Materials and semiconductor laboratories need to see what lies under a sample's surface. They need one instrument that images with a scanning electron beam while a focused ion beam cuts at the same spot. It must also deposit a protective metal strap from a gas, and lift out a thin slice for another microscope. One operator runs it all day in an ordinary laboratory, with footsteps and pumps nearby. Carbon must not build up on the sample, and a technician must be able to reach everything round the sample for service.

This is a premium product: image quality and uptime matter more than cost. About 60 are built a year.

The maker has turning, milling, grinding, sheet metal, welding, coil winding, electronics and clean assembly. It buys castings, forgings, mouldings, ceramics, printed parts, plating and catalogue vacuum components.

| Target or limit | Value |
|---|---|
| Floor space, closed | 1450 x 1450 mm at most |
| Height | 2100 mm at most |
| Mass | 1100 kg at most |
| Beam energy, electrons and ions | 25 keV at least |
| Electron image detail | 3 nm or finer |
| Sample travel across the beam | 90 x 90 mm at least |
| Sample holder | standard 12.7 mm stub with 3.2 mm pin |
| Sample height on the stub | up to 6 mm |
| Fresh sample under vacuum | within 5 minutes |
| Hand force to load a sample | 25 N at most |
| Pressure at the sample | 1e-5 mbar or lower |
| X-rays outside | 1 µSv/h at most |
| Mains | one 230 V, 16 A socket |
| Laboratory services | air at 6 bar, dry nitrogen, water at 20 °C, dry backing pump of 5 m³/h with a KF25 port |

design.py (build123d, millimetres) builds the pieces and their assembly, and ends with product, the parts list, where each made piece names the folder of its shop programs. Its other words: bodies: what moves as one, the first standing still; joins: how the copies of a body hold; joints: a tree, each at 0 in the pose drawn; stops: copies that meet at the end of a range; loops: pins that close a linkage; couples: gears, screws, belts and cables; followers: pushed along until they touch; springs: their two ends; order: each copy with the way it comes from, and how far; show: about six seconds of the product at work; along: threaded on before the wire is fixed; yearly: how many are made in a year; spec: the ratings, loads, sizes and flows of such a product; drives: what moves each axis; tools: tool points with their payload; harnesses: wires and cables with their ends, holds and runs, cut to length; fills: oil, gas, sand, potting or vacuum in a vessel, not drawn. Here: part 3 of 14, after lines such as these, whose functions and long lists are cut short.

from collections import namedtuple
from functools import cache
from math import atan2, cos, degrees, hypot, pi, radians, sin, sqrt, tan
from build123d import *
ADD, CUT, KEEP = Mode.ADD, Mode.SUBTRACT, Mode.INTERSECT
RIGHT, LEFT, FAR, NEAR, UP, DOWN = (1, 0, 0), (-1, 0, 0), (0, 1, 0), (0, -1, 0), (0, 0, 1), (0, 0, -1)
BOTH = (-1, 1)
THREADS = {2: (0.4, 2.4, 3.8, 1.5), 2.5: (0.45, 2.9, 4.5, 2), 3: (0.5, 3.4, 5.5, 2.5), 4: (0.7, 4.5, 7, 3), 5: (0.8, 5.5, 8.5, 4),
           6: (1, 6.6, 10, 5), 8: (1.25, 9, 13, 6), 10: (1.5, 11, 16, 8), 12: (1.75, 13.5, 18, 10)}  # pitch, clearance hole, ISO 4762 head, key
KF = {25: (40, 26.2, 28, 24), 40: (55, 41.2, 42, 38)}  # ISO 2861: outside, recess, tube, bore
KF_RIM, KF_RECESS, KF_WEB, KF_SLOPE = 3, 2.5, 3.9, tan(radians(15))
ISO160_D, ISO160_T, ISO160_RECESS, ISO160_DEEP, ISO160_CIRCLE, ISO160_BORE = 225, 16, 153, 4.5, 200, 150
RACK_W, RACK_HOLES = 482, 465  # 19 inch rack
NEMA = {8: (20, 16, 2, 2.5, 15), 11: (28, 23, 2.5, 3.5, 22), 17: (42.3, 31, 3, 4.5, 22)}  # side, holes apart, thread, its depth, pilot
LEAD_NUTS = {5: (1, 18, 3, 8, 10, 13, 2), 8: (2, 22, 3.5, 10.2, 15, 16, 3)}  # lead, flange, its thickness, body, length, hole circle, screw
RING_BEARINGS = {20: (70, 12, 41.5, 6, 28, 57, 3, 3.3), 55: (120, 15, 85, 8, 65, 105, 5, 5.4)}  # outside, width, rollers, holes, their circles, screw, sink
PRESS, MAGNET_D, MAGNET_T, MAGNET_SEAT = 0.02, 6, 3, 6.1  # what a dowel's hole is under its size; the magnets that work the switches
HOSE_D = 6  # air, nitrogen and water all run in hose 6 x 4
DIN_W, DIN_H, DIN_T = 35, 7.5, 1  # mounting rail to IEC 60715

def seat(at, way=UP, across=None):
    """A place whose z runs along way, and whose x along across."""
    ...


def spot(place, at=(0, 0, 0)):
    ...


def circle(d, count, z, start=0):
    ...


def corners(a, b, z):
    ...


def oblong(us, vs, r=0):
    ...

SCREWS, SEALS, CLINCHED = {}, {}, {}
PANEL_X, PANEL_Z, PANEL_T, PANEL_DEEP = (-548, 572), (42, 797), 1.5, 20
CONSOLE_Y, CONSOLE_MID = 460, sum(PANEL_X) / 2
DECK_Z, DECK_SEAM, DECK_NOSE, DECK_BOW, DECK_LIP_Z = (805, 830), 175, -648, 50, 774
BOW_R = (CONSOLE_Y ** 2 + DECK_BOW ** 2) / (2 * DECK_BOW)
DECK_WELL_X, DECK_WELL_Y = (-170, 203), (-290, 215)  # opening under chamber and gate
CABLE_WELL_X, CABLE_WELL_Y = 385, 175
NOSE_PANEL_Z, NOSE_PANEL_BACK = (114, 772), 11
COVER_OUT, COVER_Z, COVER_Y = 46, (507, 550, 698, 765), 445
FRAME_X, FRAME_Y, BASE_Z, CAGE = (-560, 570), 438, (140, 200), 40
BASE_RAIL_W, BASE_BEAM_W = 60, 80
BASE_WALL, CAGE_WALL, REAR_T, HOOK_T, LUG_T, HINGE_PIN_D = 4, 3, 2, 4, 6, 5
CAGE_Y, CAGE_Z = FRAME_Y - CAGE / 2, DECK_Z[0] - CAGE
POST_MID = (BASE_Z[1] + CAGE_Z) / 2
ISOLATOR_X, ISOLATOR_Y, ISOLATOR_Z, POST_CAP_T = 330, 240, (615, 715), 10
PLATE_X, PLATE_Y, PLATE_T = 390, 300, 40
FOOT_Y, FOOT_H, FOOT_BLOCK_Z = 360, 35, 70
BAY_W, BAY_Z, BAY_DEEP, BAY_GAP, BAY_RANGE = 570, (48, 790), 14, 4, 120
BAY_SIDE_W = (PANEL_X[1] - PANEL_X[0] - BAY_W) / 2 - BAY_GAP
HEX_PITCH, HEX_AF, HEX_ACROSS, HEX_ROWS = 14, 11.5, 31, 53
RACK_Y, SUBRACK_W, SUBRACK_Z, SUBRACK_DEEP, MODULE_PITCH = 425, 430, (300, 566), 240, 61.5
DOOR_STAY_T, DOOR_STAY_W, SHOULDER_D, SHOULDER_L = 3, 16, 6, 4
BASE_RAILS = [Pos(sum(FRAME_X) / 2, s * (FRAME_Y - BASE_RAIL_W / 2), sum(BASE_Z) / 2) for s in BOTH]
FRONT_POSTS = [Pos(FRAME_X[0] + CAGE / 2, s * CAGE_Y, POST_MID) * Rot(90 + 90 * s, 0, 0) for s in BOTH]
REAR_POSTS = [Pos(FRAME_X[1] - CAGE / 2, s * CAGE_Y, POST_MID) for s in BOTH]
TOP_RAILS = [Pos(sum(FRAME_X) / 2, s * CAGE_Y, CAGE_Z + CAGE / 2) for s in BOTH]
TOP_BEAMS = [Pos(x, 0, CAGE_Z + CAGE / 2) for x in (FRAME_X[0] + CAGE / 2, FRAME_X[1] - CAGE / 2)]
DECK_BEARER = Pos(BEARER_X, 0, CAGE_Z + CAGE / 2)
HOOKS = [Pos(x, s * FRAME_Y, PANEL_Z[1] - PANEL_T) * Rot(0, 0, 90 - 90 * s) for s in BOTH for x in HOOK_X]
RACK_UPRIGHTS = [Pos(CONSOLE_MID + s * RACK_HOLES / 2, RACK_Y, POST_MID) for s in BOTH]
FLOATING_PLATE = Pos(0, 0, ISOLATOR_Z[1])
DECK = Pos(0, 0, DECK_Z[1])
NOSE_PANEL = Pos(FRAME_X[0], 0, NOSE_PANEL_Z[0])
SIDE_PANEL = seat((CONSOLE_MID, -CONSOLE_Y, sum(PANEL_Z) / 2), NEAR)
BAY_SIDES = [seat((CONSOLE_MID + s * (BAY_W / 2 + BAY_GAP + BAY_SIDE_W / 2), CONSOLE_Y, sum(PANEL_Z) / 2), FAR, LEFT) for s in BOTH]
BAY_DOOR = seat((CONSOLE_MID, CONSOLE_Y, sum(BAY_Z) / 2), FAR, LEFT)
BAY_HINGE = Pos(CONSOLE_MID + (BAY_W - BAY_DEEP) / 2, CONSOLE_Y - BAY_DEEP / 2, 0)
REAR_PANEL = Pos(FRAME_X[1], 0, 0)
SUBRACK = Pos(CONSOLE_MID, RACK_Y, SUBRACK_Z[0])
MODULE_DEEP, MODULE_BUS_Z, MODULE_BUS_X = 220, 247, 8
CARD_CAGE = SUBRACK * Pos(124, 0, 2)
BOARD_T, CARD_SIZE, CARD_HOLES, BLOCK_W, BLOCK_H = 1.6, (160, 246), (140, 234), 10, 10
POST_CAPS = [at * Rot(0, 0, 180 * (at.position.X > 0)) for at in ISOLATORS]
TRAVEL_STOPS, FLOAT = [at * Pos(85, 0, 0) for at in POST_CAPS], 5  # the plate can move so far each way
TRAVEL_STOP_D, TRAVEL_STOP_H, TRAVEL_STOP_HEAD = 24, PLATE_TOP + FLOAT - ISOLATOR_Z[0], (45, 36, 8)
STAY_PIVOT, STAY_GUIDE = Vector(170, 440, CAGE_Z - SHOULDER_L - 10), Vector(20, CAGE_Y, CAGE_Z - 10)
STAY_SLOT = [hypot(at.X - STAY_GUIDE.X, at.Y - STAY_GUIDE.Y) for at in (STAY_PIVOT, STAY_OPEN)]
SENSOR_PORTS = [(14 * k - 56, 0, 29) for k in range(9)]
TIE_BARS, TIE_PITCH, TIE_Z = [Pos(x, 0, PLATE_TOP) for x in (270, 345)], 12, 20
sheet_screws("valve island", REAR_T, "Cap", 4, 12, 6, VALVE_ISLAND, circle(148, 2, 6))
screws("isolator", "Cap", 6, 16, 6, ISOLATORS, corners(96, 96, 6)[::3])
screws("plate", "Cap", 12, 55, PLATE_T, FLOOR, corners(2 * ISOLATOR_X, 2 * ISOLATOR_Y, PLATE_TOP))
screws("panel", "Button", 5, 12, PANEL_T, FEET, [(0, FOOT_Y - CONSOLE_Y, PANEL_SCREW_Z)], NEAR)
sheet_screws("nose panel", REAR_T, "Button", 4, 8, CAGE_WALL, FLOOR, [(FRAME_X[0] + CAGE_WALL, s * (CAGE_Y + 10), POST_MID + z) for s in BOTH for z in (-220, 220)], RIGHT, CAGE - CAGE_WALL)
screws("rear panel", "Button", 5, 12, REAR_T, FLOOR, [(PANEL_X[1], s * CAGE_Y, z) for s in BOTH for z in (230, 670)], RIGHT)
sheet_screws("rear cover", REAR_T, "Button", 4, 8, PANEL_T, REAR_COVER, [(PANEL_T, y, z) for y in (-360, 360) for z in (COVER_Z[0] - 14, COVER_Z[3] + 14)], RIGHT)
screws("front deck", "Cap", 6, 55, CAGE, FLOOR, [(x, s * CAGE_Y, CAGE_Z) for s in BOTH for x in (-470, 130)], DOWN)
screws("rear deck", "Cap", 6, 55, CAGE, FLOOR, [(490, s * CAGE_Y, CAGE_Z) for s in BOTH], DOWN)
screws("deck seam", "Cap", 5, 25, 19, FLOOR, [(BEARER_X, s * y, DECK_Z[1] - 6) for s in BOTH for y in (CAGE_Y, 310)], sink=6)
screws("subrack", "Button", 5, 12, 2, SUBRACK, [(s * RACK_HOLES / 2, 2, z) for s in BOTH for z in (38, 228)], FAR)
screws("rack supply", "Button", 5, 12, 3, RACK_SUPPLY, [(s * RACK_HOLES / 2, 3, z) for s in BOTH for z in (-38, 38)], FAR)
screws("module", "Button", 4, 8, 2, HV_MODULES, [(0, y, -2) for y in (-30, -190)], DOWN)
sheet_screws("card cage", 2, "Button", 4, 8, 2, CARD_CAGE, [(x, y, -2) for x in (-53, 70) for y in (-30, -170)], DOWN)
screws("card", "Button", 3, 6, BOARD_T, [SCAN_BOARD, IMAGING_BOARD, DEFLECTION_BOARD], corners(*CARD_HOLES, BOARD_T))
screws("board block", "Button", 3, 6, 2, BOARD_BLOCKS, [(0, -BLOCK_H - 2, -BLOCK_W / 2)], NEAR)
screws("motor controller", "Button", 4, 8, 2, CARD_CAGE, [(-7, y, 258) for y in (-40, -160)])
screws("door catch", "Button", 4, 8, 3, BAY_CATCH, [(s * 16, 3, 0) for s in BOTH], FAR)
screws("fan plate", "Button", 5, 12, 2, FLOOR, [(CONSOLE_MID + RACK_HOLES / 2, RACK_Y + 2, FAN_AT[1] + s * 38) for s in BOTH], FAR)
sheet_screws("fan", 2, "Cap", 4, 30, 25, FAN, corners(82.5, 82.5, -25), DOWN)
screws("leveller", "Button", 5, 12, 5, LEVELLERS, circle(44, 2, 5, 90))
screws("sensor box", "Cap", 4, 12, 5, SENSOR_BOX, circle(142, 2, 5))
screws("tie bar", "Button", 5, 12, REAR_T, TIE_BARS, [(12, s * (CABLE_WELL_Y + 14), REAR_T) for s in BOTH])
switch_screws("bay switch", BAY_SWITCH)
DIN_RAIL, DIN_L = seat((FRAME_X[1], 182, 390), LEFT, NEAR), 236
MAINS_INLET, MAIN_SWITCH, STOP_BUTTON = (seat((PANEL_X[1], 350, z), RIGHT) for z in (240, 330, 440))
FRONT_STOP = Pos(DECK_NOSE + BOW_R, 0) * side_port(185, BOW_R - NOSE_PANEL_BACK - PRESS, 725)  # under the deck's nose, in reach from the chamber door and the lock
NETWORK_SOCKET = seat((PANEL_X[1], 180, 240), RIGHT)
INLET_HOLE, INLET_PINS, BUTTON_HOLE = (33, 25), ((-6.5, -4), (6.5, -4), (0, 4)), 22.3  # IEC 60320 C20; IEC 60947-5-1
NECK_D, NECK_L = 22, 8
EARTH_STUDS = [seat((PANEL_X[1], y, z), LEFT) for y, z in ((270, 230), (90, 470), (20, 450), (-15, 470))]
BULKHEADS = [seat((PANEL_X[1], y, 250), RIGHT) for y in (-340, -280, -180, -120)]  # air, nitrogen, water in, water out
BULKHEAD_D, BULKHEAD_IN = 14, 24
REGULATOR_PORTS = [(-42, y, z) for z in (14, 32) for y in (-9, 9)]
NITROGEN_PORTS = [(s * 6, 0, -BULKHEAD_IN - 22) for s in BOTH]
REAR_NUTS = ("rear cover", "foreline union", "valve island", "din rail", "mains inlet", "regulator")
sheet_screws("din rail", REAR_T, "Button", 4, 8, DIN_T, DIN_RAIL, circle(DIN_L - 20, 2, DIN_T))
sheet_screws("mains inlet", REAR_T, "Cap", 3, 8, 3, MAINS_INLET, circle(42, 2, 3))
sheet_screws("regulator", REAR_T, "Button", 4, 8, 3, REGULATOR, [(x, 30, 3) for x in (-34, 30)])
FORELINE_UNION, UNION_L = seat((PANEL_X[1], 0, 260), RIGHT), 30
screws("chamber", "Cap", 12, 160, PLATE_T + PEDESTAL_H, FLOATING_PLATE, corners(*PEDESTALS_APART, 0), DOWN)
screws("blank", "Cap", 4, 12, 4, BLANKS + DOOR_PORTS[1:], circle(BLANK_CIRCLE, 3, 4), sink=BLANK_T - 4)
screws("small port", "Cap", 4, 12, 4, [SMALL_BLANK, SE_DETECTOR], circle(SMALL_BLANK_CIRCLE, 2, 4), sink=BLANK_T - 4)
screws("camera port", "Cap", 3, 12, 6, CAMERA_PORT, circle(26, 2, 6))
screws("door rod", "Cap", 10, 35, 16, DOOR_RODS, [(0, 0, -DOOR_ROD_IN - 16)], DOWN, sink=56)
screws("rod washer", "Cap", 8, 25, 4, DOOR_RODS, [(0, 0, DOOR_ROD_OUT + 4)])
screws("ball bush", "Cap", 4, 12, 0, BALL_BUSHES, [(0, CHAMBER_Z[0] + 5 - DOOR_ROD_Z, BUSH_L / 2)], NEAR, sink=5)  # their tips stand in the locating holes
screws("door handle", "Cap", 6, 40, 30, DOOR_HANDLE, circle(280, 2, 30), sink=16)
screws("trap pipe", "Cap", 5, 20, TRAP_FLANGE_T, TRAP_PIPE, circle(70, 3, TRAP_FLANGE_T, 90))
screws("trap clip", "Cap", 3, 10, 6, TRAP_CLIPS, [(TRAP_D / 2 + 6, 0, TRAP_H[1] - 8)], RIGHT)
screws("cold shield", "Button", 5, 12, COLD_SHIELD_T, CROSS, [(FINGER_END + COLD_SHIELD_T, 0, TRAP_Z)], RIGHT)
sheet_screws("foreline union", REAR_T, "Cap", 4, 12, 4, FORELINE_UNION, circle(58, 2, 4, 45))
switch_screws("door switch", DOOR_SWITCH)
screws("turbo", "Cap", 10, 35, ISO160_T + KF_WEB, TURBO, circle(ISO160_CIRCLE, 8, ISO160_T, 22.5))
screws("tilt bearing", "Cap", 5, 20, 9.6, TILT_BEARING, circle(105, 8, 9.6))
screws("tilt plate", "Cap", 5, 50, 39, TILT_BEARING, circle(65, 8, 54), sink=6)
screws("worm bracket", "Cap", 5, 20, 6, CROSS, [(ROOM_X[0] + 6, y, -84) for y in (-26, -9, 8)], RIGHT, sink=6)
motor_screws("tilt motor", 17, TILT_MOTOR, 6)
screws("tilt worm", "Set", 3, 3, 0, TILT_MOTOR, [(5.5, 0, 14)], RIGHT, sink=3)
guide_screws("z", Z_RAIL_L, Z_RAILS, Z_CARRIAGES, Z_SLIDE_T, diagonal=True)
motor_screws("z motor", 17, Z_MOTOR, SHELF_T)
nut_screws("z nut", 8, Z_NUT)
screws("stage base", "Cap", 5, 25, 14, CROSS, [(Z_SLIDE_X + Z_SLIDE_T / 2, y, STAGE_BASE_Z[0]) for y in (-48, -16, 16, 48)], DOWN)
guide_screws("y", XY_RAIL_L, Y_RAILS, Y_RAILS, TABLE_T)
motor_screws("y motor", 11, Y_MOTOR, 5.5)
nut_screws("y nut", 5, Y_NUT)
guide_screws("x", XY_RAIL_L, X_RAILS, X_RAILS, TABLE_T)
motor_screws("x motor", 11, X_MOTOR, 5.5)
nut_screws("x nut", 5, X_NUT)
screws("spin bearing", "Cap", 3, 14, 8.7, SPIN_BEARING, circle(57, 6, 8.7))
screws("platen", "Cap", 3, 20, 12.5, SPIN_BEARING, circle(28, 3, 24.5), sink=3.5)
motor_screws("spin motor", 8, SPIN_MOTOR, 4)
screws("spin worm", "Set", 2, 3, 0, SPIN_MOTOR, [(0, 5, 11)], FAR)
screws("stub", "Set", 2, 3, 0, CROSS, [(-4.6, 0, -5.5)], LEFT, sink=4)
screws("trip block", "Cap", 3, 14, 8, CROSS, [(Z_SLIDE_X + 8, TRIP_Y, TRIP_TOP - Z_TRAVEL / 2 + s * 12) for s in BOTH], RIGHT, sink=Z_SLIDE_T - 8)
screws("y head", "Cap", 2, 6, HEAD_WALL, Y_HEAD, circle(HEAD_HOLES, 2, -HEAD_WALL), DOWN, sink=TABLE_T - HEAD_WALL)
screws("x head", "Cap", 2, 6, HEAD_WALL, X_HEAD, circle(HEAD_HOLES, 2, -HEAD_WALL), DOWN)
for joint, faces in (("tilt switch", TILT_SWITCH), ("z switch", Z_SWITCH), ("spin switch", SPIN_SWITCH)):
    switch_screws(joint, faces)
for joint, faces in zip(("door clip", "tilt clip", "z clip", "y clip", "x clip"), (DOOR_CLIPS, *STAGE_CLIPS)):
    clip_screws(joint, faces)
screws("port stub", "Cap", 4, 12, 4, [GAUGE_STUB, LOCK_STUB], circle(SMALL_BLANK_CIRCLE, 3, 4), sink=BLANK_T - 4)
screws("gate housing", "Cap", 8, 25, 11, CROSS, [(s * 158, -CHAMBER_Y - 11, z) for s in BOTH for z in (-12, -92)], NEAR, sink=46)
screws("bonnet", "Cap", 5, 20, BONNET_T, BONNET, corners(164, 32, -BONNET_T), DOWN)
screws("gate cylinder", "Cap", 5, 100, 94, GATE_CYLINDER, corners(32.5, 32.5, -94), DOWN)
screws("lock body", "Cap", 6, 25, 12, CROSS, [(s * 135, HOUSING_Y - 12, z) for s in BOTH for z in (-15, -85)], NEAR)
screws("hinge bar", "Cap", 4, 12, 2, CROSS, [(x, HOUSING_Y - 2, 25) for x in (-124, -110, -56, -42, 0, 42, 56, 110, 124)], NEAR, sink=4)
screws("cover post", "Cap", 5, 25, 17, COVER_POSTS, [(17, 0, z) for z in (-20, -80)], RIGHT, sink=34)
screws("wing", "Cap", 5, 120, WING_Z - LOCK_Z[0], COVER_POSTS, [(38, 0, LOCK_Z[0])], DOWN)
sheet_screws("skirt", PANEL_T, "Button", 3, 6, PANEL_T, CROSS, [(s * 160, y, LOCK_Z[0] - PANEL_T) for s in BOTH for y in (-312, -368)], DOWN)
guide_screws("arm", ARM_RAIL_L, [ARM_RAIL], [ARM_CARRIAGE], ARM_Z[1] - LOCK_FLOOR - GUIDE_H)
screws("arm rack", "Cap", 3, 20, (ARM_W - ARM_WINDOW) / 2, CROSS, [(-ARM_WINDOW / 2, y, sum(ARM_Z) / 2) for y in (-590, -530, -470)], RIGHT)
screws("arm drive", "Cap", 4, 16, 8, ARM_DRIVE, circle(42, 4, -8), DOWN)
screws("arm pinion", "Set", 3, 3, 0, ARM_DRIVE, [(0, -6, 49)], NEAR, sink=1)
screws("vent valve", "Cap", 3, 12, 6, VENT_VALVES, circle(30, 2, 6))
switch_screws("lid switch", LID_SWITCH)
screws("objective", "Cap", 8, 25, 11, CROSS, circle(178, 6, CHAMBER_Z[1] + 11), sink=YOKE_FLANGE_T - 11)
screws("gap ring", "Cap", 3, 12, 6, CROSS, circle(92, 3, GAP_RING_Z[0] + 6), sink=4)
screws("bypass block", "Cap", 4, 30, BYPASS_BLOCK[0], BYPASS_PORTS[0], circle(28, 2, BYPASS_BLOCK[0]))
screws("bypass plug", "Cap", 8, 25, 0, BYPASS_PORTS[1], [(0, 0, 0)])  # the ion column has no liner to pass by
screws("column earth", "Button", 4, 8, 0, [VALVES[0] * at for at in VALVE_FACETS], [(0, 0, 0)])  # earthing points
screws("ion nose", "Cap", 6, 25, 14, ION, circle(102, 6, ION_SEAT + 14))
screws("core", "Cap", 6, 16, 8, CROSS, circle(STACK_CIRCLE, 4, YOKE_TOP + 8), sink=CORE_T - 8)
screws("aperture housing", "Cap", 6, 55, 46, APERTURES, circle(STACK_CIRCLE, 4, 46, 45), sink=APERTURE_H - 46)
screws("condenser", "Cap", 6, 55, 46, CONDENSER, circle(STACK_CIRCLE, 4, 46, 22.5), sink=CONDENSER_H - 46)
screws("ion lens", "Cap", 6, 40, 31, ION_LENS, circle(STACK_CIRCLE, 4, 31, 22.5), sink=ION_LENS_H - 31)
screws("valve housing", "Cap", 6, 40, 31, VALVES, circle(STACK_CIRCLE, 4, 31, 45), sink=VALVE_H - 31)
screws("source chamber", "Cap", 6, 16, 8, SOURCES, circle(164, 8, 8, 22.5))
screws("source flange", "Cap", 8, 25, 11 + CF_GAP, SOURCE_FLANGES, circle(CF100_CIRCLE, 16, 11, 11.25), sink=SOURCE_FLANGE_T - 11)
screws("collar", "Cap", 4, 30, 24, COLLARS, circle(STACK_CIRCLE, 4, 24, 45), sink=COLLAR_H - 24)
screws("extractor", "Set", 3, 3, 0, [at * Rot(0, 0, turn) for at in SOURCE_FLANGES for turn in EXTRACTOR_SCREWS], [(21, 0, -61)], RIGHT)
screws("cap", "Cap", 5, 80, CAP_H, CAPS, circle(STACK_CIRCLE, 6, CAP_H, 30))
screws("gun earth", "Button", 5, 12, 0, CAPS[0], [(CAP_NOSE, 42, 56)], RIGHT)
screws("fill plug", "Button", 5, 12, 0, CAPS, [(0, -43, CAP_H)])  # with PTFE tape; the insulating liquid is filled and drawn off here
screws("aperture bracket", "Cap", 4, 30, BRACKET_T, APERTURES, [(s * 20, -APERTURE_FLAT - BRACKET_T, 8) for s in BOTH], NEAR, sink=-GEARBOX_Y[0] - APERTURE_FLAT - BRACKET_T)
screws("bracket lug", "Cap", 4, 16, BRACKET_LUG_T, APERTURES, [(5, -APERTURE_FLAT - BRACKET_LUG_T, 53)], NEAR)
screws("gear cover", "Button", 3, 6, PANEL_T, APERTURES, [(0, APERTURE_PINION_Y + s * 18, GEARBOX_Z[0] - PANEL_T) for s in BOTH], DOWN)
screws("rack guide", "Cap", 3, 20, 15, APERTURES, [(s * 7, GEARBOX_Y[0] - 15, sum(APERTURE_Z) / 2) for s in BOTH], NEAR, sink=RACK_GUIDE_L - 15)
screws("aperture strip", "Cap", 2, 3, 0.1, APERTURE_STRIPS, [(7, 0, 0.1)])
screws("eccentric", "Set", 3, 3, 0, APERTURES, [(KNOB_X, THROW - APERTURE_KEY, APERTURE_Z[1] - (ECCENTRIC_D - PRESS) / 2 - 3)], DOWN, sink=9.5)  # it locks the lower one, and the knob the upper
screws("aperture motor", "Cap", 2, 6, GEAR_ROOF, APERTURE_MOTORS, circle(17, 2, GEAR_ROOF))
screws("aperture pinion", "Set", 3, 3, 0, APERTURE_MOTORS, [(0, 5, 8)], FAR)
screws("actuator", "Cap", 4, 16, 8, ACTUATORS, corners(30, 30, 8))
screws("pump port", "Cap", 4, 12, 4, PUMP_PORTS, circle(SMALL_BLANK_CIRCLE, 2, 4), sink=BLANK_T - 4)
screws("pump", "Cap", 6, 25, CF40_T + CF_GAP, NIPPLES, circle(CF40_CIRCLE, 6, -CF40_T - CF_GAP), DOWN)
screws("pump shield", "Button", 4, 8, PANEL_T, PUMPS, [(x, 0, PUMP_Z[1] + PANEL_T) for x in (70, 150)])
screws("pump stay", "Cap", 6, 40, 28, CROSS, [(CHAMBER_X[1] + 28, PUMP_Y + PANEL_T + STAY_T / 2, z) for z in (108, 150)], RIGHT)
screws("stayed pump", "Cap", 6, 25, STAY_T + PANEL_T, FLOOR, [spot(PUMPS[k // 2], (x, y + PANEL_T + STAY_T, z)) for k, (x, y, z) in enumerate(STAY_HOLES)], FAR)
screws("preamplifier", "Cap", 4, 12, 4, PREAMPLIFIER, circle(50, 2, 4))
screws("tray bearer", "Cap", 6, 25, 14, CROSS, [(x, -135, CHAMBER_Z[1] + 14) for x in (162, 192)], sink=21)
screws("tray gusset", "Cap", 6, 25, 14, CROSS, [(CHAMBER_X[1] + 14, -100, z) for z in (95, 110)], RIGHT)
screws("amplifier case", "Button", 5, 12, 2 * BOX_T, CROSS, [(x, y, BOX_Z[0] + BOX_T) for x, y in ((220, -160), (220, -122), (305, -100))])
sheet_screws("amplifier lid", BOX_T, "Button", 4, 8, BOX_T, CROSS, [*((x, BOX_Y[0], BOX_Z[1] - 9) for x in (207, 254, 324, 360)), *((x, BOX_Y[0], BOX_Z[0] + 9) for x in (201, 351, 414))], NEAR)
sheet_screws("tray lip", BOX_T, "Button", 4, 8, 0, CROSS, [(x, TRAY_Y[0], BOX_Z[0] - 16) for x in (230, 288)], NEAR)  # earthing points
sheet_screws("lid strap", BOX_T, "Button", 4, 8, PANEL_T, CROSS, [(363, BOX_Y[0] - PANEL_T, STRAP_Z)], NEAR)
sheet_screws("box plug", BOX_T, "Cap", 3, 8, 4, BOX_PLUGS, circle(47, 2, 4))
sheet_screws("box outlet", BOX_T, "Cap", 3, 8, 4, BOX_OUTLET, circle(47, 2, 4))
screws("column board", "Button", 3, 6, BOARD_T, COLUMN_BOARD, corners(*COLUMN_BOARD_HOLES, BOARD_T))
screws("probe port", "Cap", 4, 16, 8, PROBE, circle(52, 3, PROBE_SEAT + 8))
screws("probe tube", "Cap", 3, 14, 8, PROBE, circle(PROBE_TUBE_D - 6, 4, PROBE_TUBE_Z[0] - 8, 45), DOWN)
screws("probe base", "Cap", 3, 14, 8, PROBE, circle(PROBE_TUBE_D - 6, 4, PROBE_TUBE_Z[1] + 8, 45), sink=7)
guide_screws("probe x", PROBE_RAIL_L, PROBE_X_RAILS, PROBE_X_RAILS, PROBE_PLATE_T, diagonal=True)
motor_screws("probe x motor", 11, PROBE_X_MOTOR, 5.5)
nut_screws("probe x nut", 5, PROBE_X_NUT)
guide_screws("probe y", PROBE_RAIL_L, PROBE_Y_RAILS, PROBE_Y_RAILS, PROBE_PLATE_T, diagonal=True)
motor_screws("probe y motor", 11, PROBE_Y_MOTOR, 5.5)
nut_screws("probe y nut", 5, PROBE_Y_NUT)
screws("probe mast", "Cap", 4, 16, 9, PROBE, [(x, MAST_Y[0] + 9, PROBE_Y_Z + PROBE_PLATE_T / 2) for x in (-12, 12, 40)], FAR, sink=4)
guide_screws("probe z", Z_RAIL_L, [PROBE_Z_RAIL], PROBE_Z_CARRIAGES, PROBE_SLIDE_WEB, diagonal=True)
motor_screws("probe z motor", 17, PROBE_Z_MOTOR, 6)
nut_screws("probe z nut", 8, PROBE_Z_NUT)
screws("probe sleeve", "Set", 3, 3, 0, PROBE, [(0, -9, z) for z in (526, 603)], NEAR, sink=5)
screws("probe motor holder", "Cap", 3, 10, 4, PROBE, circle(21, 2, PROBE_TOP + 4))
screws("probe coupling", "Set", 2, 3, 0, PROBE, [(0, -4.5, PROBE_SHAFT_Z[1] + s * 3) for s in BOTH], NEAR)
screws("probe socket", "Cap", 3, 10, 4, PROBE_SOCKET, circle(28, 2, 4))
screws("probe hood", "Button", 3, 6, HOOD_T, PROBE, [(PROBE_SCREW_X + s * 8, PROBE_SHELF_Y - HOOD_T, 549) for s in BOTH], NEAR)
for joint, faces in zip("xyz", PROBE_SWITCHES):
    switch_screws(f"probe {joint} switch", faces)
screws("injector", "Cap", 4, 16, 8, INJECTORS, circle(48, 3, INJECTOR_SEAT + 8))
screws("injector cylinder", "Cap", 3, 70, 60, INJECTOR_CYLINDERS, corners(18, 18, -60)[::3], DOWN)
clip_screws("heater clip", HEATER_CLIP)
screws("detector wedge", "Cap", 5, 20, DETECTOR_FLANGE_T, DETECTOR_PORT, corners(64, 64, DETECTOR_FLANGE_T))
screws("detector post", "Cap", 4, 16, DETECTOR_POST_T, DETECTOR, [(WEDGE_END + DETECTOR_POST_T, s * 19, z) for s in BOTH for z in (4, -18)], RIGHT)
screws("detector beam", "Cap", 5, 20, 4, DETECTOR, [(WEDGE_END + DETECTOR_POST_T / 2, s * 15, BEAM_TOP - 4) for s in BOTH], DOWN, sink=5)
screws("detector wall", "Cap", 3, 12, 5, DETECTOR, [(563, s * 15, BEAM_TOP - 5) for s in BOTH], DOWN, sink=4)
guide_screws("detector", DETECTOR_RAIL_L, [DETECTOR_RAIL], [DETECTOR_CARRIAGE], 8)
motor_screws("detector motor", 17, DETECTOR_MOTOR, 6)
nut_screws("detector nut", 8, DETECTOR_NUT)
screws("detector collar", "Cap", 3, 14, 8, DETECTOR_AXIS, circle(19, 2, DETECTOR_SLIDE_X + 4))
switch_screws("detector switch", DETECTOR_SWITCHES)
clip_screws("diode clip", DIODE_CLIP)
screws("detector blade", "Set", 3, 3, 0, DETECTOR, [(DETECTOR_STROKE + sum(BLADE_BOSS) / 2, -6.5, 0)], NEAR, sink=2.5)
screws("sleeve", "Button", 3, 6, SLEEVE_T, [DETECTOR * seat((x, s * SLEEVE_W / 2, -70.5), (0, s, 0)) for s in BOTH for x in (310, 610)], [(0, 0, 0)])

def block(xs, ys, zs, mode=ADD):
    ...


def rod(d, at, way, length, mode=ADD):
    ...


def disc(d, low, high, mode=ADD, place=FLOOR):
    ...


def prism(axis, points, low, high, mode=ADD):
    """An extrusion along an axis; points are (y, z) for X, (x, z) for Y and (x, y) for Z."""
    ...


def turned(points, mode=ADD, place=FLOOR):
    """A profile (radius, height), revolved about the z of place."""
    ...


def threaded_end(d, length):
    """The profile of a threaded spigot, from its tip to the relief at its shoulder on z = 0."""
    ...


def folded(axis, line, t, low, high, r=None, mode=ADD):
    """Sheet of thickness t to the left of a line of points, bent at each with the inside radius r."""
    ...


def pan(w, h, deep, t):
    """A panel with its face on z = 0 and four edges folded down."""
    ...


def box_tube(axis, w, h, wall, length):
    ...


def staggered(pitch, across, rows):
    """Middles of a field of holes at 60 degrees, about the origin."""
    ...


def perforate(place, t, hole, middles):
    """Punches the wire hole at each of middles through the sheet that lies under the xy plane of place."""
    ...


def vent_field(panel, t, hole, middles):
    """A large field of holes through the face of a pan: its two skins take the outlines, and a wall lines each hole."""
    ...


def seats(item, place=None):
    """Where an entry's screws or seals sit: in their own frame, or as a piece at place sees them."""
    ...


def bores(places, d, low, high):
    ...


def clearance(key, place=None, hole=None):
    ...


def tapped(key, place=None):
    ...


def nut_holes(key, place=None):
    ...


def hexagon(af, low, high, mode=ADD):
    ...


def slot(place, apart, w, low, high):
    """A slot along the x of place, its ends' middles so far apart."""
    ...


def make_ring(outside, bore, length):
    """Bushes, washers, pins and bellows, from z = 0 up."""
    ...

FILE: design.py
@cache
def make_stepper(size, length, shaft):
    """The case, with its face on z = 0."""
    side, apart, d, deep, pilot = NEMA[size]
    with BuildPart() as case:
        block((-side / 2, side / 2), (-side / 2, side / 2), (-length, 0))
        chamfer(case.edges().filter_by(Axis.Z), side / 14)
        disc(pilot, 0, 1.5)
        disc(shaft + 0.06, 4 - length, 2, CUT)
        bores([Pos(p) for p in corners(apart, apart, 0)], d, -deep, 0)
    return case.part


@cache
def make_shaft(d, inside, out):
    """A motor's shaft or lead screw, or a cylinder's rod: so far inside its case, and so far out."""
    with BuildPart() as shaft:
        disc(d, -inside, out)
        chamfer(shaft.edges().sort_by(Axis.Z)[-1], 0.3)
    return shaft.part


@cache
def make_lead_nut(d):
    _, flange, thick, body, length, apart, screw = LEAD_NUTS[d]
    with BuildPart() as nut:
        turned([(d / 2, thick - length), (body / 2, thick - length), (body / 2, 0), (flange / 2, 0), (flange / 2, thick), (d / 2, thick)])
        bores([Pos(p) for p in circle(apart, 2, 0)], THREADS[screw][1], 0, thick)
    return nut.part


def make_bearing_outer(bore):
    outside, wide, rollers, count, _, apart, screw, sink = RING_BEARINGS[bore]
    with BuildPart() as ring:
        turned([(rollers / 2 + 0.03, 0), (outside / 2, 0), (outside / 2, wide), (rollers / 2 + 0.03, wide), (rollers / 2 + 0.03, wide / 2 + 2), (rollers / 2 + 2.03, wide / 2), (rollers / 2 + 0.03, wide / 2 - 2)])
        with Locations(*circle(apart, count, wide)):
            CounterBoreHole(THREADS[screw][1] / 2, THREADS[screw][2] / 2 + 0.5, sink)
    return ring.part


def make_bearing_inner(bore):
    _, wide, rollers, count, apart, _, screw, _ = RING_BEARINGS[bore]
    with BuildPart() as ring:
        turned([(rollers / 2, 0), (bore / 2, 0), (bore / 2, wide), (rollers / 2, wide), (rollers / 2, wide / 2 + 2), (rollers / 2 + 2, wide / 2), (rollers / 2, wide / 2 - 2)])
        bores([Pos(p) for p in circle(apart, count, 0)], screw, 0, wide)
    return ring.part


@cache
def make_air_cylinder(side, length, apart, hole, stem):
    """A compact cylinder's body, with its rod end on z = 0."""
    with BuildPart() as body:
        prism("Z", oblong((-side / 2, side / 2), (-side / 2, side / 2), side / 10), -length, 0)
        bores([Pos(p) for p in corners(apart, apart, 0)], hole, -length, 0)
        disc(stem + 0.06, 10 - length, 0, CUT)
        bores([seat((0, -side / 2, z), NEAR) for z in (-6, 6 - length)], 5, -4.5, 0)  # air ports
        for s in BOTH:
            block((s * (side / 2 - 3), s * side / 2), (-2.6, 2.6), (12 - length, -12), CUT)  # sensor grooves
    return body.part


@cache
def make_piston_rod(d, inside, out, thread, deep):
    with BuildPart() as stem:
        disc(d, -inside, out)
        disc(thread, out - deep, out, CUT)
    return stem.part


@cache
def make_centering_seal(bore, wide):
    """The O-ring as it lies squeezed between the flanges."""
    with BuildPart() as seal:
        turned(oblong((bore / 2, bore / 2 + wide), (-KF_WEB / 2, KF_WEB / 2), 1.5))
    return seal.part


def make_centering_ring(lip, web, bore):
    with BuildPart() as ring:
        disc(lip, -4, 4)
        disc(web, -KF_WEB / 2, KF_WEB / 2)
        disc(bore, -4, 4, CUT)
    return ring.part


@cache
@cache
def make_kf_clamp(size):
    """One of the two hinged halves."""
    flange, r = KF[size][0] / 2, KF[size][0] / 2 + 7.5
    flanks = [(at, 4.97 + KF_SLOPE * (flange - at)) for at in (flange - 4, flange + 1)]
    with BuildPart() as clamp:
        disc(2 * r, -8, 8)
        block((r - 8, r + 14), (0, 9), (-8, 8))  # lug
        block((-r, r + 14), (-r, 0.5), (-8, 8), CUT)
        block((r + 5.5, r + 14), (0, 9), (-2.5, 2.5), CUT)
        prism("Z", [(-r - 12, -5, 4), (-r - 0.5, -5, 4), (-r - 0.5, 0.5), (3 - r, 0.5), (3 - r, 8), (-r - 12, 8, 4)], -8, 0)  # hinge
        turned([(0, -9), (flange - 4, -9), *((at, -z) for at, z in flanks), *flanks[::-1], (flange - 4, 9), (0, 9)], CUT)
    return clamp.part


@cache
def make_kf_bolt(size):
    x = KF[size][0] / 2 + 15.5
    with BuildPart() as bolt:
        turned([(0, -13), (5, -13), (5, -9), (2.5, -9), (2.5, 9), (5.5, 9), (5.5, 17), (2.5, 17), (2.5, 25), (0, 25)], ADD, seat((x, 0, 0), NEAR))
        block((x - 1.5, x + 1.5), (-23, -13), (-13, 13))  # wing nut
    return bolt.part


# ---- Console frame
def make_base_rail():
    with BuildPart() as rail:
        box_tube("X", BASE_RAIL_W, BASE_Z[1] - BASE_Z[0], BASE_WALL, FRAME_X[1] - FRAME_X[0])
        tapped("door catch", BASE_RAILS[1])
        tapped("bay switch", BASE_RAILS[1])
    return rail.part


def make_base_beam():
    with BuildPart() as beam:
        box_tube("Y", BASE_BEAM_W, BASE_Z[1] - BASE_Z[0], BASE_WALL, 2 * (FRAME_Y - BASE_RAIL_W))
        rod(7, (0, 0, 0), DOWN, BASE_BEAM_W, CUT)  # vent
    return beam.part


def make_isolator_post():
    with BuildPart() as post:
        box_tube("Z", BASE_BEAM_W, BASE_BEAM_W, BASE_WALL, ISOLATOR_Z[0] - POST_CAP_T - BASE_Z[1])
    return post.part


def make_post_cap():
    with BuildPart() as cap:
        prism("Z", [(-62, -62, 8), (62, -62, 8), (138, -32, 8), (138, 32, 8), (62, 62, 8), (-62, 62, 8)], -POST_CAP_T, 0)
        tapped("isolator")
        bores(seats(SCREWS["leveller"], POST_CAPS[0]), 5, -20, 0)  # M5
        disc(12, -POST_CAP_T, 0, CUT, POST_CAPS[0].inverse() * TRAVEL_STOPS[0])  # M12
        disc(11, -POST_CAP_T, 0, CUT)  # vent
    return cap.part


def make_front_post():
    with BuildPart() as post:
        box_tube("Z", CAGE, CAGE, CAGE_WALL, CAGE_Z - BASE_Z[1])
        clearance("nose panel", FRONT_POSTS[0])
    return post.part


def make_rear_post():
    with BuildPart() as post:
        box_tube("Z", CAGE, CAGE, CAGE_WALL, CAGE_Z - BASE_Z[1])
        tapped("rear panel", REAR_POSTS[0])
    return post.part


def make_top_rail():
    with BuildPart() as rail:
        box_tube("X", CAGE, CAGE, CAGE_WALL, FRAME_X[1] - FRAME_X[0])
        clearance("front deck", TOP_RAILS[0])
        clearance("rear deck", TOP_RAILS[0])
        tapped("deck seam", TOP_RAILS[0])
        rod(5, (STAY_GUIDE.X - TOP_RAILS[0].position.X, 0, 0), DOWN, CAGE, CUT)  # M5
    return rail.part


def make_top_beam():
    with BuildPart() as beam:
        box_tube("Y", CAGE, CAGE, CAGE_WALL, 2 * (FRAME_Y - CAGE))
        bores(seats(SCREWS["rear cover"], TOP_BEAMS[1]), 11, -10, 0)  # room for the rear panel's press nuts
    return beam.part


def make_deck_bearer():
    with BuildPart() as bearer:
        box_tube("Y", CAGE, CAGE, CAGE_WALL, 2 * (FRAME_Y - CAGE))
        tapped("deck seam", DECK_BEARER)
    return bearer.part


def make_foot_block():
    with BuildPart() as foot:
        block((-25, 25), (FOOT_Y - CONSOLE_Y + PANEL_T, 21.5), (FOOT_BLOCK_Z, BASE_Z[0]))
        disc(16, FOOT_BLOCK_Z, BASE_Z[0], CUT)  # M16
        disc(18, FOOT_BLOCK_Z + 30, BASE_Z[0], CUT)
        tapped("panel")
    return foot.part


def make_panel_hook():
    with BuildPart() as hook:
        prism("X", [(0, -24), (16, -12), (16, 0), (13, 0), (13, 5, 2), (7, 5, 2), (7, 0), (0, 0)], -HOOK_T / 2, HOOK_T / 2)
    return hook.part


def make_rack_upright():
    with BuildPart() as upright:
        block((-15, 15), (-8, 0), (BASE_Z[1] - POST_MID, CAGE_Z - POST_MID))
        for key in ("subrack", "rack supply", "fan plate"):
            tapped(key, RACK_UPRIGHTS[1])
    return upright.part


def make_hinge_lug():
    back = FRAME_Y - BAY_HINGE.position.Y
    with BuildPart() as lug:
        prism("Z", [(-7, back), (7, back), (7, 6.5, 5), (-7, 6.5, 5)], 0, LUG_T)
        disc(HINGE_PIN_D - PRESS, 0, LUG_T, CUT)
    return lug.part


def make_hinge_hanger():
    with BuildPart() as hanger:
        block((-10, 10), (-20, 0), (PANEL_Z[0], BASE_Z[0]))
    return hanger.part


def make_levelling_foot():
    with BuildPart() as foot:
        turned([(0, 0), (40, 0), (40, 5, 2), (16, 14), (6, 18), (6, 26), (8, 26), (8, FOOT_H + 80), (0, FOOT_H + 80)])
        with BuildSketch(Plane.XY.offset(FOOT_H)):
            RegularPolygon(12, 6, major_radius=False)
        extrude(amount=-9)
    return foot.part


def make_levelling_valve():
    """Its plunger bears under the floating plate: it fills the isolator when the plate sinks, and vents it when the plate rises."""
    high = ISOLATOR_Z[1] - ISOLATOR_Z[0]
    with BuildPart() as valve:
        prism("Z", oblong((-12.5, 12.5), (-28, 28), 3), 0, 5)
        prism("Z", oblong((-12.5, 12.5), (-15, 15), 2), 5, 68)
        turned([(0, 68), (8, 68), (8, 78), (3, 78), (3, high - 6), (7, high - 6), (7, high, 1), (0, high)])
        clearance("leveller")
    return valve.part


def make_sensor_box():
    with BuildPart() as box:
        prism("Z", oblong((-77, 77), (-12, 12), 4), 0, 5)
        prism("Z", oblong((-65, 65), (-12, 12), 2), 5, 26)
        for at in SENSOR_PORTS:
            rod(10, at, DOWN, 5)
        clearance("sensor box")
    return box.part

def make_travel_stop():
    """It stands free in the floating plate, and limits its travel upward and sideways. Downward, the vented isolators land on their own stops."""
    (head, flats, thick), r = TRAVEL_STOP_HEAD, TRAVEL_STOP_D / 2
    with BuildPart() as stop:
        turned([*((x, -z) for x, z in threaded_end(12, 14)), (r, 0), (r, TRAVEL_STOP_H, 1), (head / 2, TRAVEL_STOP_H), (head / 2, TRAVEL_STOP_H + thick), (0, TRAVEL_STOP_H + thick)])  # M12
        for s in BOTH:
            block((-head, head), sorted((s * flats / 2, s * head)), (TRAVEL_STOP_H, TRAVEL_STOP_H + thick), CUT)
    return stop.part


def make_air_isolator():
    high = ISOLATOR_Z[1] - ISOLATOR_Z[0]
    with BuildPart() as isolator:
        prism("Z", oblong((-60, 60), (-60, 60), 10), 0, 6)
        turned([(0, 6), (54, 6), (54, high - 16, 6), (38, high - 16), (38, high), (6, high), (6, high - 20), (0, high - 20)])
        clearance("isolator")
    return isolator.part


def make_floating_plate():
    with BuildPart() as plate:
        prism("Z", oblong((-PLATE_X, PLATE_X), (-PLATE_Y, PLATE_Y), 30), 0, PLATE_T)
        prism("Z", oblong((230, PLATE_X + 40), (-CABLE_WELL_Y, CABLE_WELL_Y), 30), 0, PLATE_T, CUT)  # way for the cables
        prism("Z", oblong((0, 120), (-PLATE_Y - 40, -215), 30), 0, PLATE_T, CUT)  # way for the lock's hose
        disc(ISO160_D + 15, 0, PLATE_T, CUT)
        clearance("plate", FLOATING_PLATE)
        bores([FLOATING_PLATE.inverse() * at for at in TRAVEL_STOPS], TRAVEL_STOP_D + 2 * FLOAT, 0, TRAVEL_STOP_H)
        clearance("chamber", FLOATING_PLATE)
        tapped("sensor box", FLOATING_PLATE)
        tapped("tie bar", FLOATING_PLATE)
    return plate.part


def make_tie_bar():
    """It spans the cable well. Each cable is tied to a bridge, so that its pull and shake end on the floating plate."""
    half, t = CABLE_WELL_Y + 25, REAR_T
    with BuildPart() as bar:
        prism("X", [(-half, 2 * t), (half, 2 * t), (half, TIE_Z + 14, 4), (-half, TIE_Z + 14, 4)], -t / 2, t / 2)
        for s in BOTH:
            folded("Y", [(-t / 2, TIE_Z), (-t / 2, 0), (21, 0)], t, *sorted((s * half, s * (half - 22))))
        for k in range(-15, 15):
            slot(seat((0, (k + 0.5) * TIE_PITCH, TIE_Z), RIGHT, UP), 4, 4, -t, t)
        clearance("tie bar")
    return bar.part


# ---- Deck and panels
def insert_holes(key):
    bores(seats(SCREWS[key], DECK), 7.1, -CAGE - 17, -CAGE)


def make_deck_insert():
    with BuildPart() as insert:
        turned(oblong((3, 3.5), (-12, 0)))
    return insert.part


def make_front_deck():
    thick, lip = DECK_Z[1] - DECK_Z[0], DECK_Z[1] - DECK_LIP_Z
    with BuildPart() as deck:
        block((DECK_NOSE - 1, DECK_SEAM - 0.5), (-CONSOLE_Y, CONSOLE_Y), (-lip, 0))
        turned([(0, -lip), (BOW_R - 15, -lip), (BOW_R, -16), (BOW_R, 0, 1.5), (0, 0)], KEEP, Pos(DECK_NOSE + BOW_R, 0, 0))
        block((FRAME_X[0] - 1, DECK_SEAM), (-CONSOLE_Y, CONSOLE_Y), (-lip, -thick), CUT)
        prism("Z", oblong((DECK_WELL_X[0], DECK_SEAM + 30), DECK_WELL_Y, 20), -thick, 0, CUT)
        insert_holes("front deck")
    return deck.part


def make_rear_deck():
    thick = DECK_Z[1] - DECK_Z[0]
    with BuildPart() as deck:
        prism("Z", [(DECK_SEAM + 0.5, -CONSOLE_Y), (PANEL_X[1], -CONSOLE_Y, 3), (PANEL_X[1], CONSOLE_Y, 3), (DECK_SEAM + 0.5, CONSOLE_Y)], -thick, 0)
        prism("Z", oblong(DECK_WELL_X, DECK_WELL_Y, 5), -thick, 0, CUT)
        prism("Z", oblong((0, CABLE_WELL_X), (-CABLE_WELL_Y, CABLE_WELL_Y), 20), -thick, 0, CUT)
        insert_holes("rear deck")
        clearance("deck seam", DECK, hole=6.6)  # wide, for the casting's scatter
        bores(seats(SCREWS["deck seam"], DECK), 11, 0, SCREWS["deck seam"].sink)
    return deck.part


def make_nose_panel():
    high, r, half = NOSE_PANEL_Z[1] - NOSE_PANEL_Z[0], BOW_R - NOSE_PANEL_BACK, CONSOLE_Y - 3
    middle = DECK_NOSE + BOW_R - FRAME_X[0]
    with BuildPart() as panel:
        for inset, mode in ((0, ADD), (REAR_T, CUT)):
            y = half - inset
            x = middle - sqrt((r - inset) ** 2 - y ** 2)
            with BuildSketch() as section:
                with BuildLine():
                    Polyline((x, -y), (-inset, -y), (-inset, y), (x, y))
                    ThreePointArc((x, y), (middle - r + inset, 0), (x, -y))
                make_face()
                fillet(section.vertices(), 2 * REAR_T - inset)
            extrude(amount=high, dir=UP, mode=mode)
        block((-3, 1), (-CAGE_Y - 2, CAGE_Y + 2), (0, high), CUT)
        nut_holes("nose panel", NOSE_PANEL)
        disc(BUTTON_HOLE, -5, 1, CUT, NOSE_PANEL.inverse() * FRONT_STOP)
    return panel.part


def hung_panel(wide, place):
    """A panel that hangs on the top rail's hooks and is screwed to the foot blocks."""
    pan(wide, PANEL_Z[1] - PANEL_Z[0], PANEL_DEEP, PANEL_T)
    clearance("panel", place)
    bores([place.inverse() * hook * Pos(0, 10, 0) for hook in HOOKS], 8, 0, PANEL_T)


def make_side_panel():
    with BuildPart() as panel:
        hung_panel(PANEL_X[1] - PANEL_X[0], SIDE_PANEL)
    return panel.part


def make_bay_front_panel():
    with BuildPart() as panel:
        hung_panel(BAY_SIDE_W, BAY_SIDES[0])
    return panel.part


def make_bay_rear_panel():
    with BuildPart() as panel:
        hung_panel(BAY_SIDE_W, BAY_SIDES[1])
    return panel.part


def make_bay_door():
    with BuildPart() as door:
        pan(BAY_W, BAY_Z[1] - BAY_Z[0], BAY_DEEP, PANEL_T)
        disc(5.2, *BAY_Z, CUT, BAY_DOOR.inverse() * BAY_HINGE)
        vent_field(door, PANEL_T, Wire.make_polygon(circle(HEX_AF / cos(pi / 6), 6, 0, 30)), staggered(HEX_PITCH, HEX_ACROSS, HEX_ROWS))
    return door.part


def make_door_catch():
    with BuildPart() as catch:
        block((-22, 22), (0, 3), (-8, 8))
        block((-10, 10), (0, CONSOLE_Y - PANEL_T - FRAME_Y), (-8, 8))
        clearance("door catch")
    return catch.part


def make_door_stay():
    half = DOOR_STAY_W / 2
    with BuildPart() as stay:
        prism("Z", oblong((-half, round(STAY_SLOT[1]) + 12), (-half, half), 6), 0, DOOR_STAY_T)
        disc(SHOULDER_D + 0.3, 0, DOOR_STAY_T, CUT)
        slot(Pos(sum(STAY_SLOT) / 2 - 1.15, 0, 0), STAY_SLOT[1] - STAY_SLOT[0] + 2, SHOULDER_D + 0.3, 0, DOOR_STAY_T)
    return stay.part


def make_stay_bracket():
    back = CONSOLE_Y - PANEL_T - STAY_PIVOT.Y
    with BuildPart() as bracket:
        folded("X", [(-9, -DOOR_STAY_T), (back, -DOOR_STAY_T), (back, 22)], DOOR_STAY_T, -18, 18)
        disc(5, -DOOR_STAY_T, 0, CUT)  # M5
    return bracket.part


def make_stay_pillar():
    with BuildPart() as pillar:
        hexagon(10, 0, CAGE_Z - STAY_GUIDE.Z)
        disc(5, 0, CAGE_Z - STAY_GUIDE.Z + 6)
        disc(5, 0, 7, CUT)
    return pillar.part


def make_shoulder_screw():
    with BuildPart() as screw:
        turned([(0, -6), (2.5, -6), (2.5, 0), (SHOULDER_D / 2, 0), (SHOULDER_D / 2, SHOULDER_L), (5.5, SHOULDER_L), (5.5, SHOULDER_L + 2.7, 1), (0, SHOULDER_L + 2.7)])
        block((-6, 6), (-0.6, 0.6), (SHOULDER_L + 1.4, SHOULDER_L + 3), CUT)
    return screw.part


def make_rear_panel():
    here = lambda places: [REAR_PANEL.inverse() * at for at in places]
    (_, y, z), (w, h) = spot(MAINS_INLET), INLET_HOLE
    with BuildPart() as panel:
        prism("X", oblong((-FRAME_Y, FRAME_Y), PANEL_Z, 2), 0, REAR_T)
        prism("X", oblong((-370, 370), (COVER_Z[0] + 25, COVER_Z[3] - 25), 20), 0, REAR_T, CUT)
        prism("X", oblong((y - w / 2, y + w / 2), (z - h / 2, z + h / 2), 2), 0, REAR_T, CUT)
        for places, d in (([FORELINE_UNION], KF[25][0] + 2), ([MAIN_SWITCH, STOP_BUTTON, NETWORK_SOCKET], BUTTON_HOLE), (BULKHEADS, BULKHEAD_D + 0.3), (EARTH_STUDS, 6)):
            bores(here(places), d, -5, 5)
        clearance("rear panel", REAR_PANEL)
        for key in REAR_NUTS:
            nut_holes(key, REAR_PANEL)
    return panel.part


def make_rear_cover():
    low, knee, shoulder, high = COVER_Z
    with BuildPart() as cover:
        folded("Y", [(PANEL_T, low - 24), (PANEL_T, low), (COVER_OUT, knee), (COVER_OUT, shoulder), (PANEL_T, high), (PANEL_T, high + 24)], PANEL_T, -COVER_Y, COVER_Y)
        clearance("rear cover")
    return cover.part


def make_cover_cheek():
    low, knee, shoulder, high = COVER_Z
    with BuildPart() as cheek:
        prism("Y", [(0, low), (PANEL_T, low), (COVER_OUT, knee, 3), (COVER_OUT, shoulder, 3), (PANEL_T, high), (0, high)], -PANEL_T / 2, PANEL_T / 2)
    return cheek.part


# ---- Services

def make_din_rail():
    web, brim = 13.5, DIN_W / 2
    with BuildPart() as rail:
        folded("X", [(-brim, DIN_H - DIN_T), (-web, DIN_H - DIN_T), (-web, 0), (web, 0), (web, DIN_H - DIN_T), (brim, DIN_H - DIN_T)], DIN_T, -DIN_L / 2, DIN_L / 2, 0.8)
        clearance("din rail")
    return rail.part


@cache
def make_rail_unit(wide, high, deep):
    """A modular case, with the rail's face on z = 0 and its terminals in the shoulders."""
    brim, shoulder = DIN_W / 2, round(0.7 * deep)
    side = [(brim, 0), (brim, -DIN_T), (brim - 2, -DIN_T), (brim - 2, -5.5), (high / 2, -5.5), (high / 2, shoulder), (0.27 * high, shoulder), (0.27 * high, deep, 1)]
    poles = max(round(wide / 16), 1)
    with BuildPart() as unit:
        prism("X", side + [(-y, *rest) for y, *rest in side[::-1]], -wide / 2, wide / 2)
        bores([Pos((k - (poles - 1) / 2) * wide / poles, s * 0.39 * high, shoulder) for k in range(poles) for s in BOTH], min(wide - 2, 7), -6, 0)  # clamp screws
    return unit.part


def make_mains_inlet():
    w, h = (size / 2 - 0.2 for size in INLET_HOLE)
    with BuildPart() as inlet:
        prism("Z", oblong((-26, 26), (-16, 16), 4), 0, 3)
        prism("Z", oblong((-w, w), (-h, h), 2), -22, 0)
        prism("Z", oblong((-14.5, 14.5), (-10.5, 10.5), 3.5), -19, 3, CUT)  # C20
        for x, y in INLET_PINS:
            block((x - 3.15, x + 3.15), (y - 0.4, y + 0.4), (-32, -22))
            block((x - 2.5, x + 2.5), (y - 1, y + 1), (-19, -4))
        clearance("mains inlet")
    return inlet.part


def panel_neck():
    """A switch's threaded neck passes a 22 hole from behind; its head is screwed on in front."""
    turned([(0, -REAR_T - 6), (14.5, -REAR_T - 6), (14.5, -REAR_T), (NECK_D / 2, -REAR_T), (NECK_D / 2, NECK_L), (0, NECK_L)])


def panel_head(collar):
    turned([(0, NECK_L + 1), (NECK_D / 2, NECK_L + 1), (NECK_D / 2, 0), (collar / 2, 0), (collar / 2, 11, 2), (0, 11)])


def make_main_switch():
    with BuildPart() as switch:
        panel_neck()
        prism("Z", oblong((-22, 22), (-24, 24), 3), -56, -REAR_T - 6)
    return switch.part


def make_main_switch_head():
    with BuildPart() as head:
        panel_head(48)
        prism("Z", oblong((-5, 5), (-22, 22), 4), 11, 32)
    return head.part


def make_stop_button():
    with BuildPart() as button:
        panel_neck()
        prism("Z", oblong((-10, 10), (-19, 19), 1), -47, -REAR_T - 6)
    return button.part


def make_network_socket():
    with BuildPart() as socket:
        panel_neck()
        prism("Z", oblong((-10, 10), (-10, 10), 1), -32, -REAR_T - 6)
        block((-5.9, 5.9), (-4.2, 4.2), (NECK_L - 15, NECK_L), CUT)  # RJ45
    return socket.part


def make_network_socket_head():
    return make_ring(29.5, NECK_D, NECK_L)


def make_stop_button_head():
    with BuildPart() as head:
        panel_head(29.5)
        turned([(0, 11), (10, 11), (10, 20), (20, 24), (20, 34, 3), (12, 39), (0, 39)])
    return head.part


def make_bulkhead():
    with BuildPart() as union:
        hexagon(17, 0, 5)
        turned([(3, 12), (6, 12), (6, 5), (BULKHEAD_D / 2, 5), (BULKHEAD_D / 2, 4 - BULKHEAD_IN), (6, 4 - BULKHEAD_IN), (6, -BULKHEAD_IN), (3, -BULKHEAD_IN)])
        disc(6, -BULKHEAD_IN, 12, CUT)
    return union.part


def make_nitrogen_branch():
    with BuildPart() as branch:
        hexagon(17, -BULKHEAD_IN - 3, 12 - BULKHEAD_IN)
        prism("Z", oblong((-11.5, 11.5), (-5.5, 5.5), 5), NITROGEN_PORTS[0][2], -BULKHEAD_IN)
        disc(BULKHEAD_D, -BULKHEAD_IN, 12 - BULKHEAD_IN, CUT)
        bores([Pos(p) for p in NITROGEN_PORTS], HOSE_D, 0, 16)
        disc(4, -BULKHEAD_IN - 8, -BULKHEAD_IN, CUT)
        block((-6, 6), (-1.5, 1.5), (-BULKHEAD_IN - 9, -BULKHEAD_IN - 5), CUT)
    return branch.part


def make_regulator():
    upright = seat((0, 0, 23), FAR)
    with BuildPart() as unit:
        prism("Z", oblong((-42, 38), (-20, 38), 3), 0, 3)
        block((-42, 20), (-20, 20), (3, 43))
        turned([(0, -105), (5, -105), (5, -95), (18, -92, 6), (18, 20), (15, 20), (15, 62, 3), (0, 62)], ADD, upright)  # bowl and knob
        disc(36, 43, 58)  # gauge
        bores([seat(p, LEFT) for p in REGULATOR_PORTS], HOSE_D, -8, 0)
        bores([seat((20, 0, 23), RIGHT)], 6, -8, 0)
        clearance("regulator")
    return unit.part


def make_vent_valve():
    with BuildPart() as valve:
        turned([(1.5, 0), (19, 0), (19, 6), (10, 6), (10, 24), (0, 24), (0, 12), (1.5, 12)])
        prism("Z", oblong((-11, 11), (-11, 11), 3), 24, 52)  # coil
        bores([seat((0, -10, 15), NEAR)], HOSE_D, -6, 0)
        clearance("vent valve")
    return valve.part


# ---- Electronics bay
def make_subrack():
    w, high = SUBRACK_W / 2, SUBRACK_Z[1] - SUBRACK_Z[0]
    with BuildPart() as rack:
        folded("Y", [(-w, high), (-w, 0), (w, 0), (w, high)], 2, -SUBRACK_DEEP, -4)
        folded("Z", [(w, -10), (w, 0), (RACK_W / 2, 0)], 2, 8, high)
        folded("Z", [(-RACK_W / 2, 0), (-w, 0), (-w, -10)], 2, 8, high)
        clearance("subrack")
        clearance("module", SUBRACK)
        clearance("card cage", SUBRACK)
        bores(seats(SCREWS["board block"], SUBRACK), 7, 0, 2)
    return rack.part


def make_card_cage():
    with BuildPart() as cage:
        folded("X", [(-200, 0), (0, 0), (0, 258), (-200, 258)], 2, -86, 86)
        nut_holes("card cage")
        clearance("board block", CARD_CAGE)
        clearance("motor controller")
        for z in (72, 196):
            perforate(seat((0, 0, z), FAR, LEFT), 2, Wire.make_circle(4), staggered(12, 13, 9))
    return cage.part


def bare_board(size, holes):
    with BuildPart() as board:
        prism("Z", oblong(*((-side / 2, side / 2) for side in size)), 0, BOARD_T)
        bores([Pos(p) for p in corners(*holes, 0)], 3.2, 0, BOARD_T)
    return board.part


def make_scan_board():
    return bare_board(CARD_SIZE, CARD_HOLES)


def make_pegged_board(middle, pitch, d):
    with BuildPart() as board:
        add(make_scan_board())
        bores([Pos(middle) * Pos(p) for p in circle(pitch, 2, 0, 90)], d, 0, BOARD_T)
    return board.part


def make_board_block():
    with BuildPart() as cube:
        block((-BLOCK_W / 2, BLOCK_W / 2), (-BLOCK_H, 4), (-BLOCK_W, 0))
        disc(3, -BLOCK_W, 0, CUT)
        bores(seats(SCREWS["board block"]), 3, -8, -2)
    return cube.part


def make_motor_controller():
    with BuildPart() as controller:
        block((-44, 30), (-200, -12), (2, 256))
        bores(seats(SCREWS["motor controller"]), 4, -10, -2)
    return controller.part


def make_hv_module(outlet_d, heights):
    with BuildPart() as module:
        block((-29.5, 29.5), (6 - MODULE_DEEP, 0), (0, 258))
        for d, x, z in [(12, 0, 20), *((9, s * MODULE_BUS_X, MODULE_BUS_Z) for s in BOTH), *((outlet_d, 0, z) for z in heights)]:
            rod(d, (x, -MODULE_DEEP, z), FAR, 6)  # sockets for 24 V, the bus in and out, and the high voltages
        for z in (14, 236):
            block((-22, 22), (0, 10), (z, z + 6))  # pulls
        rod(5, (20, 0, 222), FAR, 2)  # lamp
        block((-16, 16), (-1, 0), (78, 144), CUT)  # sunk test panel, with its terminal strip and sockets
        block((5, 13), (-1, 8), (88, 138))
        rod(6, (-6, -1, 96), FAR, 8)
        rod(9, (-2, 0, 66), FAR, 10)
        bores(seats(SCREWS["module"]), 4, -10, -2)
    return module.part

def make_rack_supply():
    with BuildPart() as supply:
        block((-SUBRACK_W / 2, SUBRACK_W / 2), (-SUBRACK_DEEP, 0), (-42, 42))
        block((-RACK_W / 2, RACK_W / 2), (0, 3), (-44, 44))
        for k in range(5):
            rod(9, (120 + 16 * k, 3, 20), FAR, 4)  # fuse caps
        clearance("rack supply")
    return supply.part
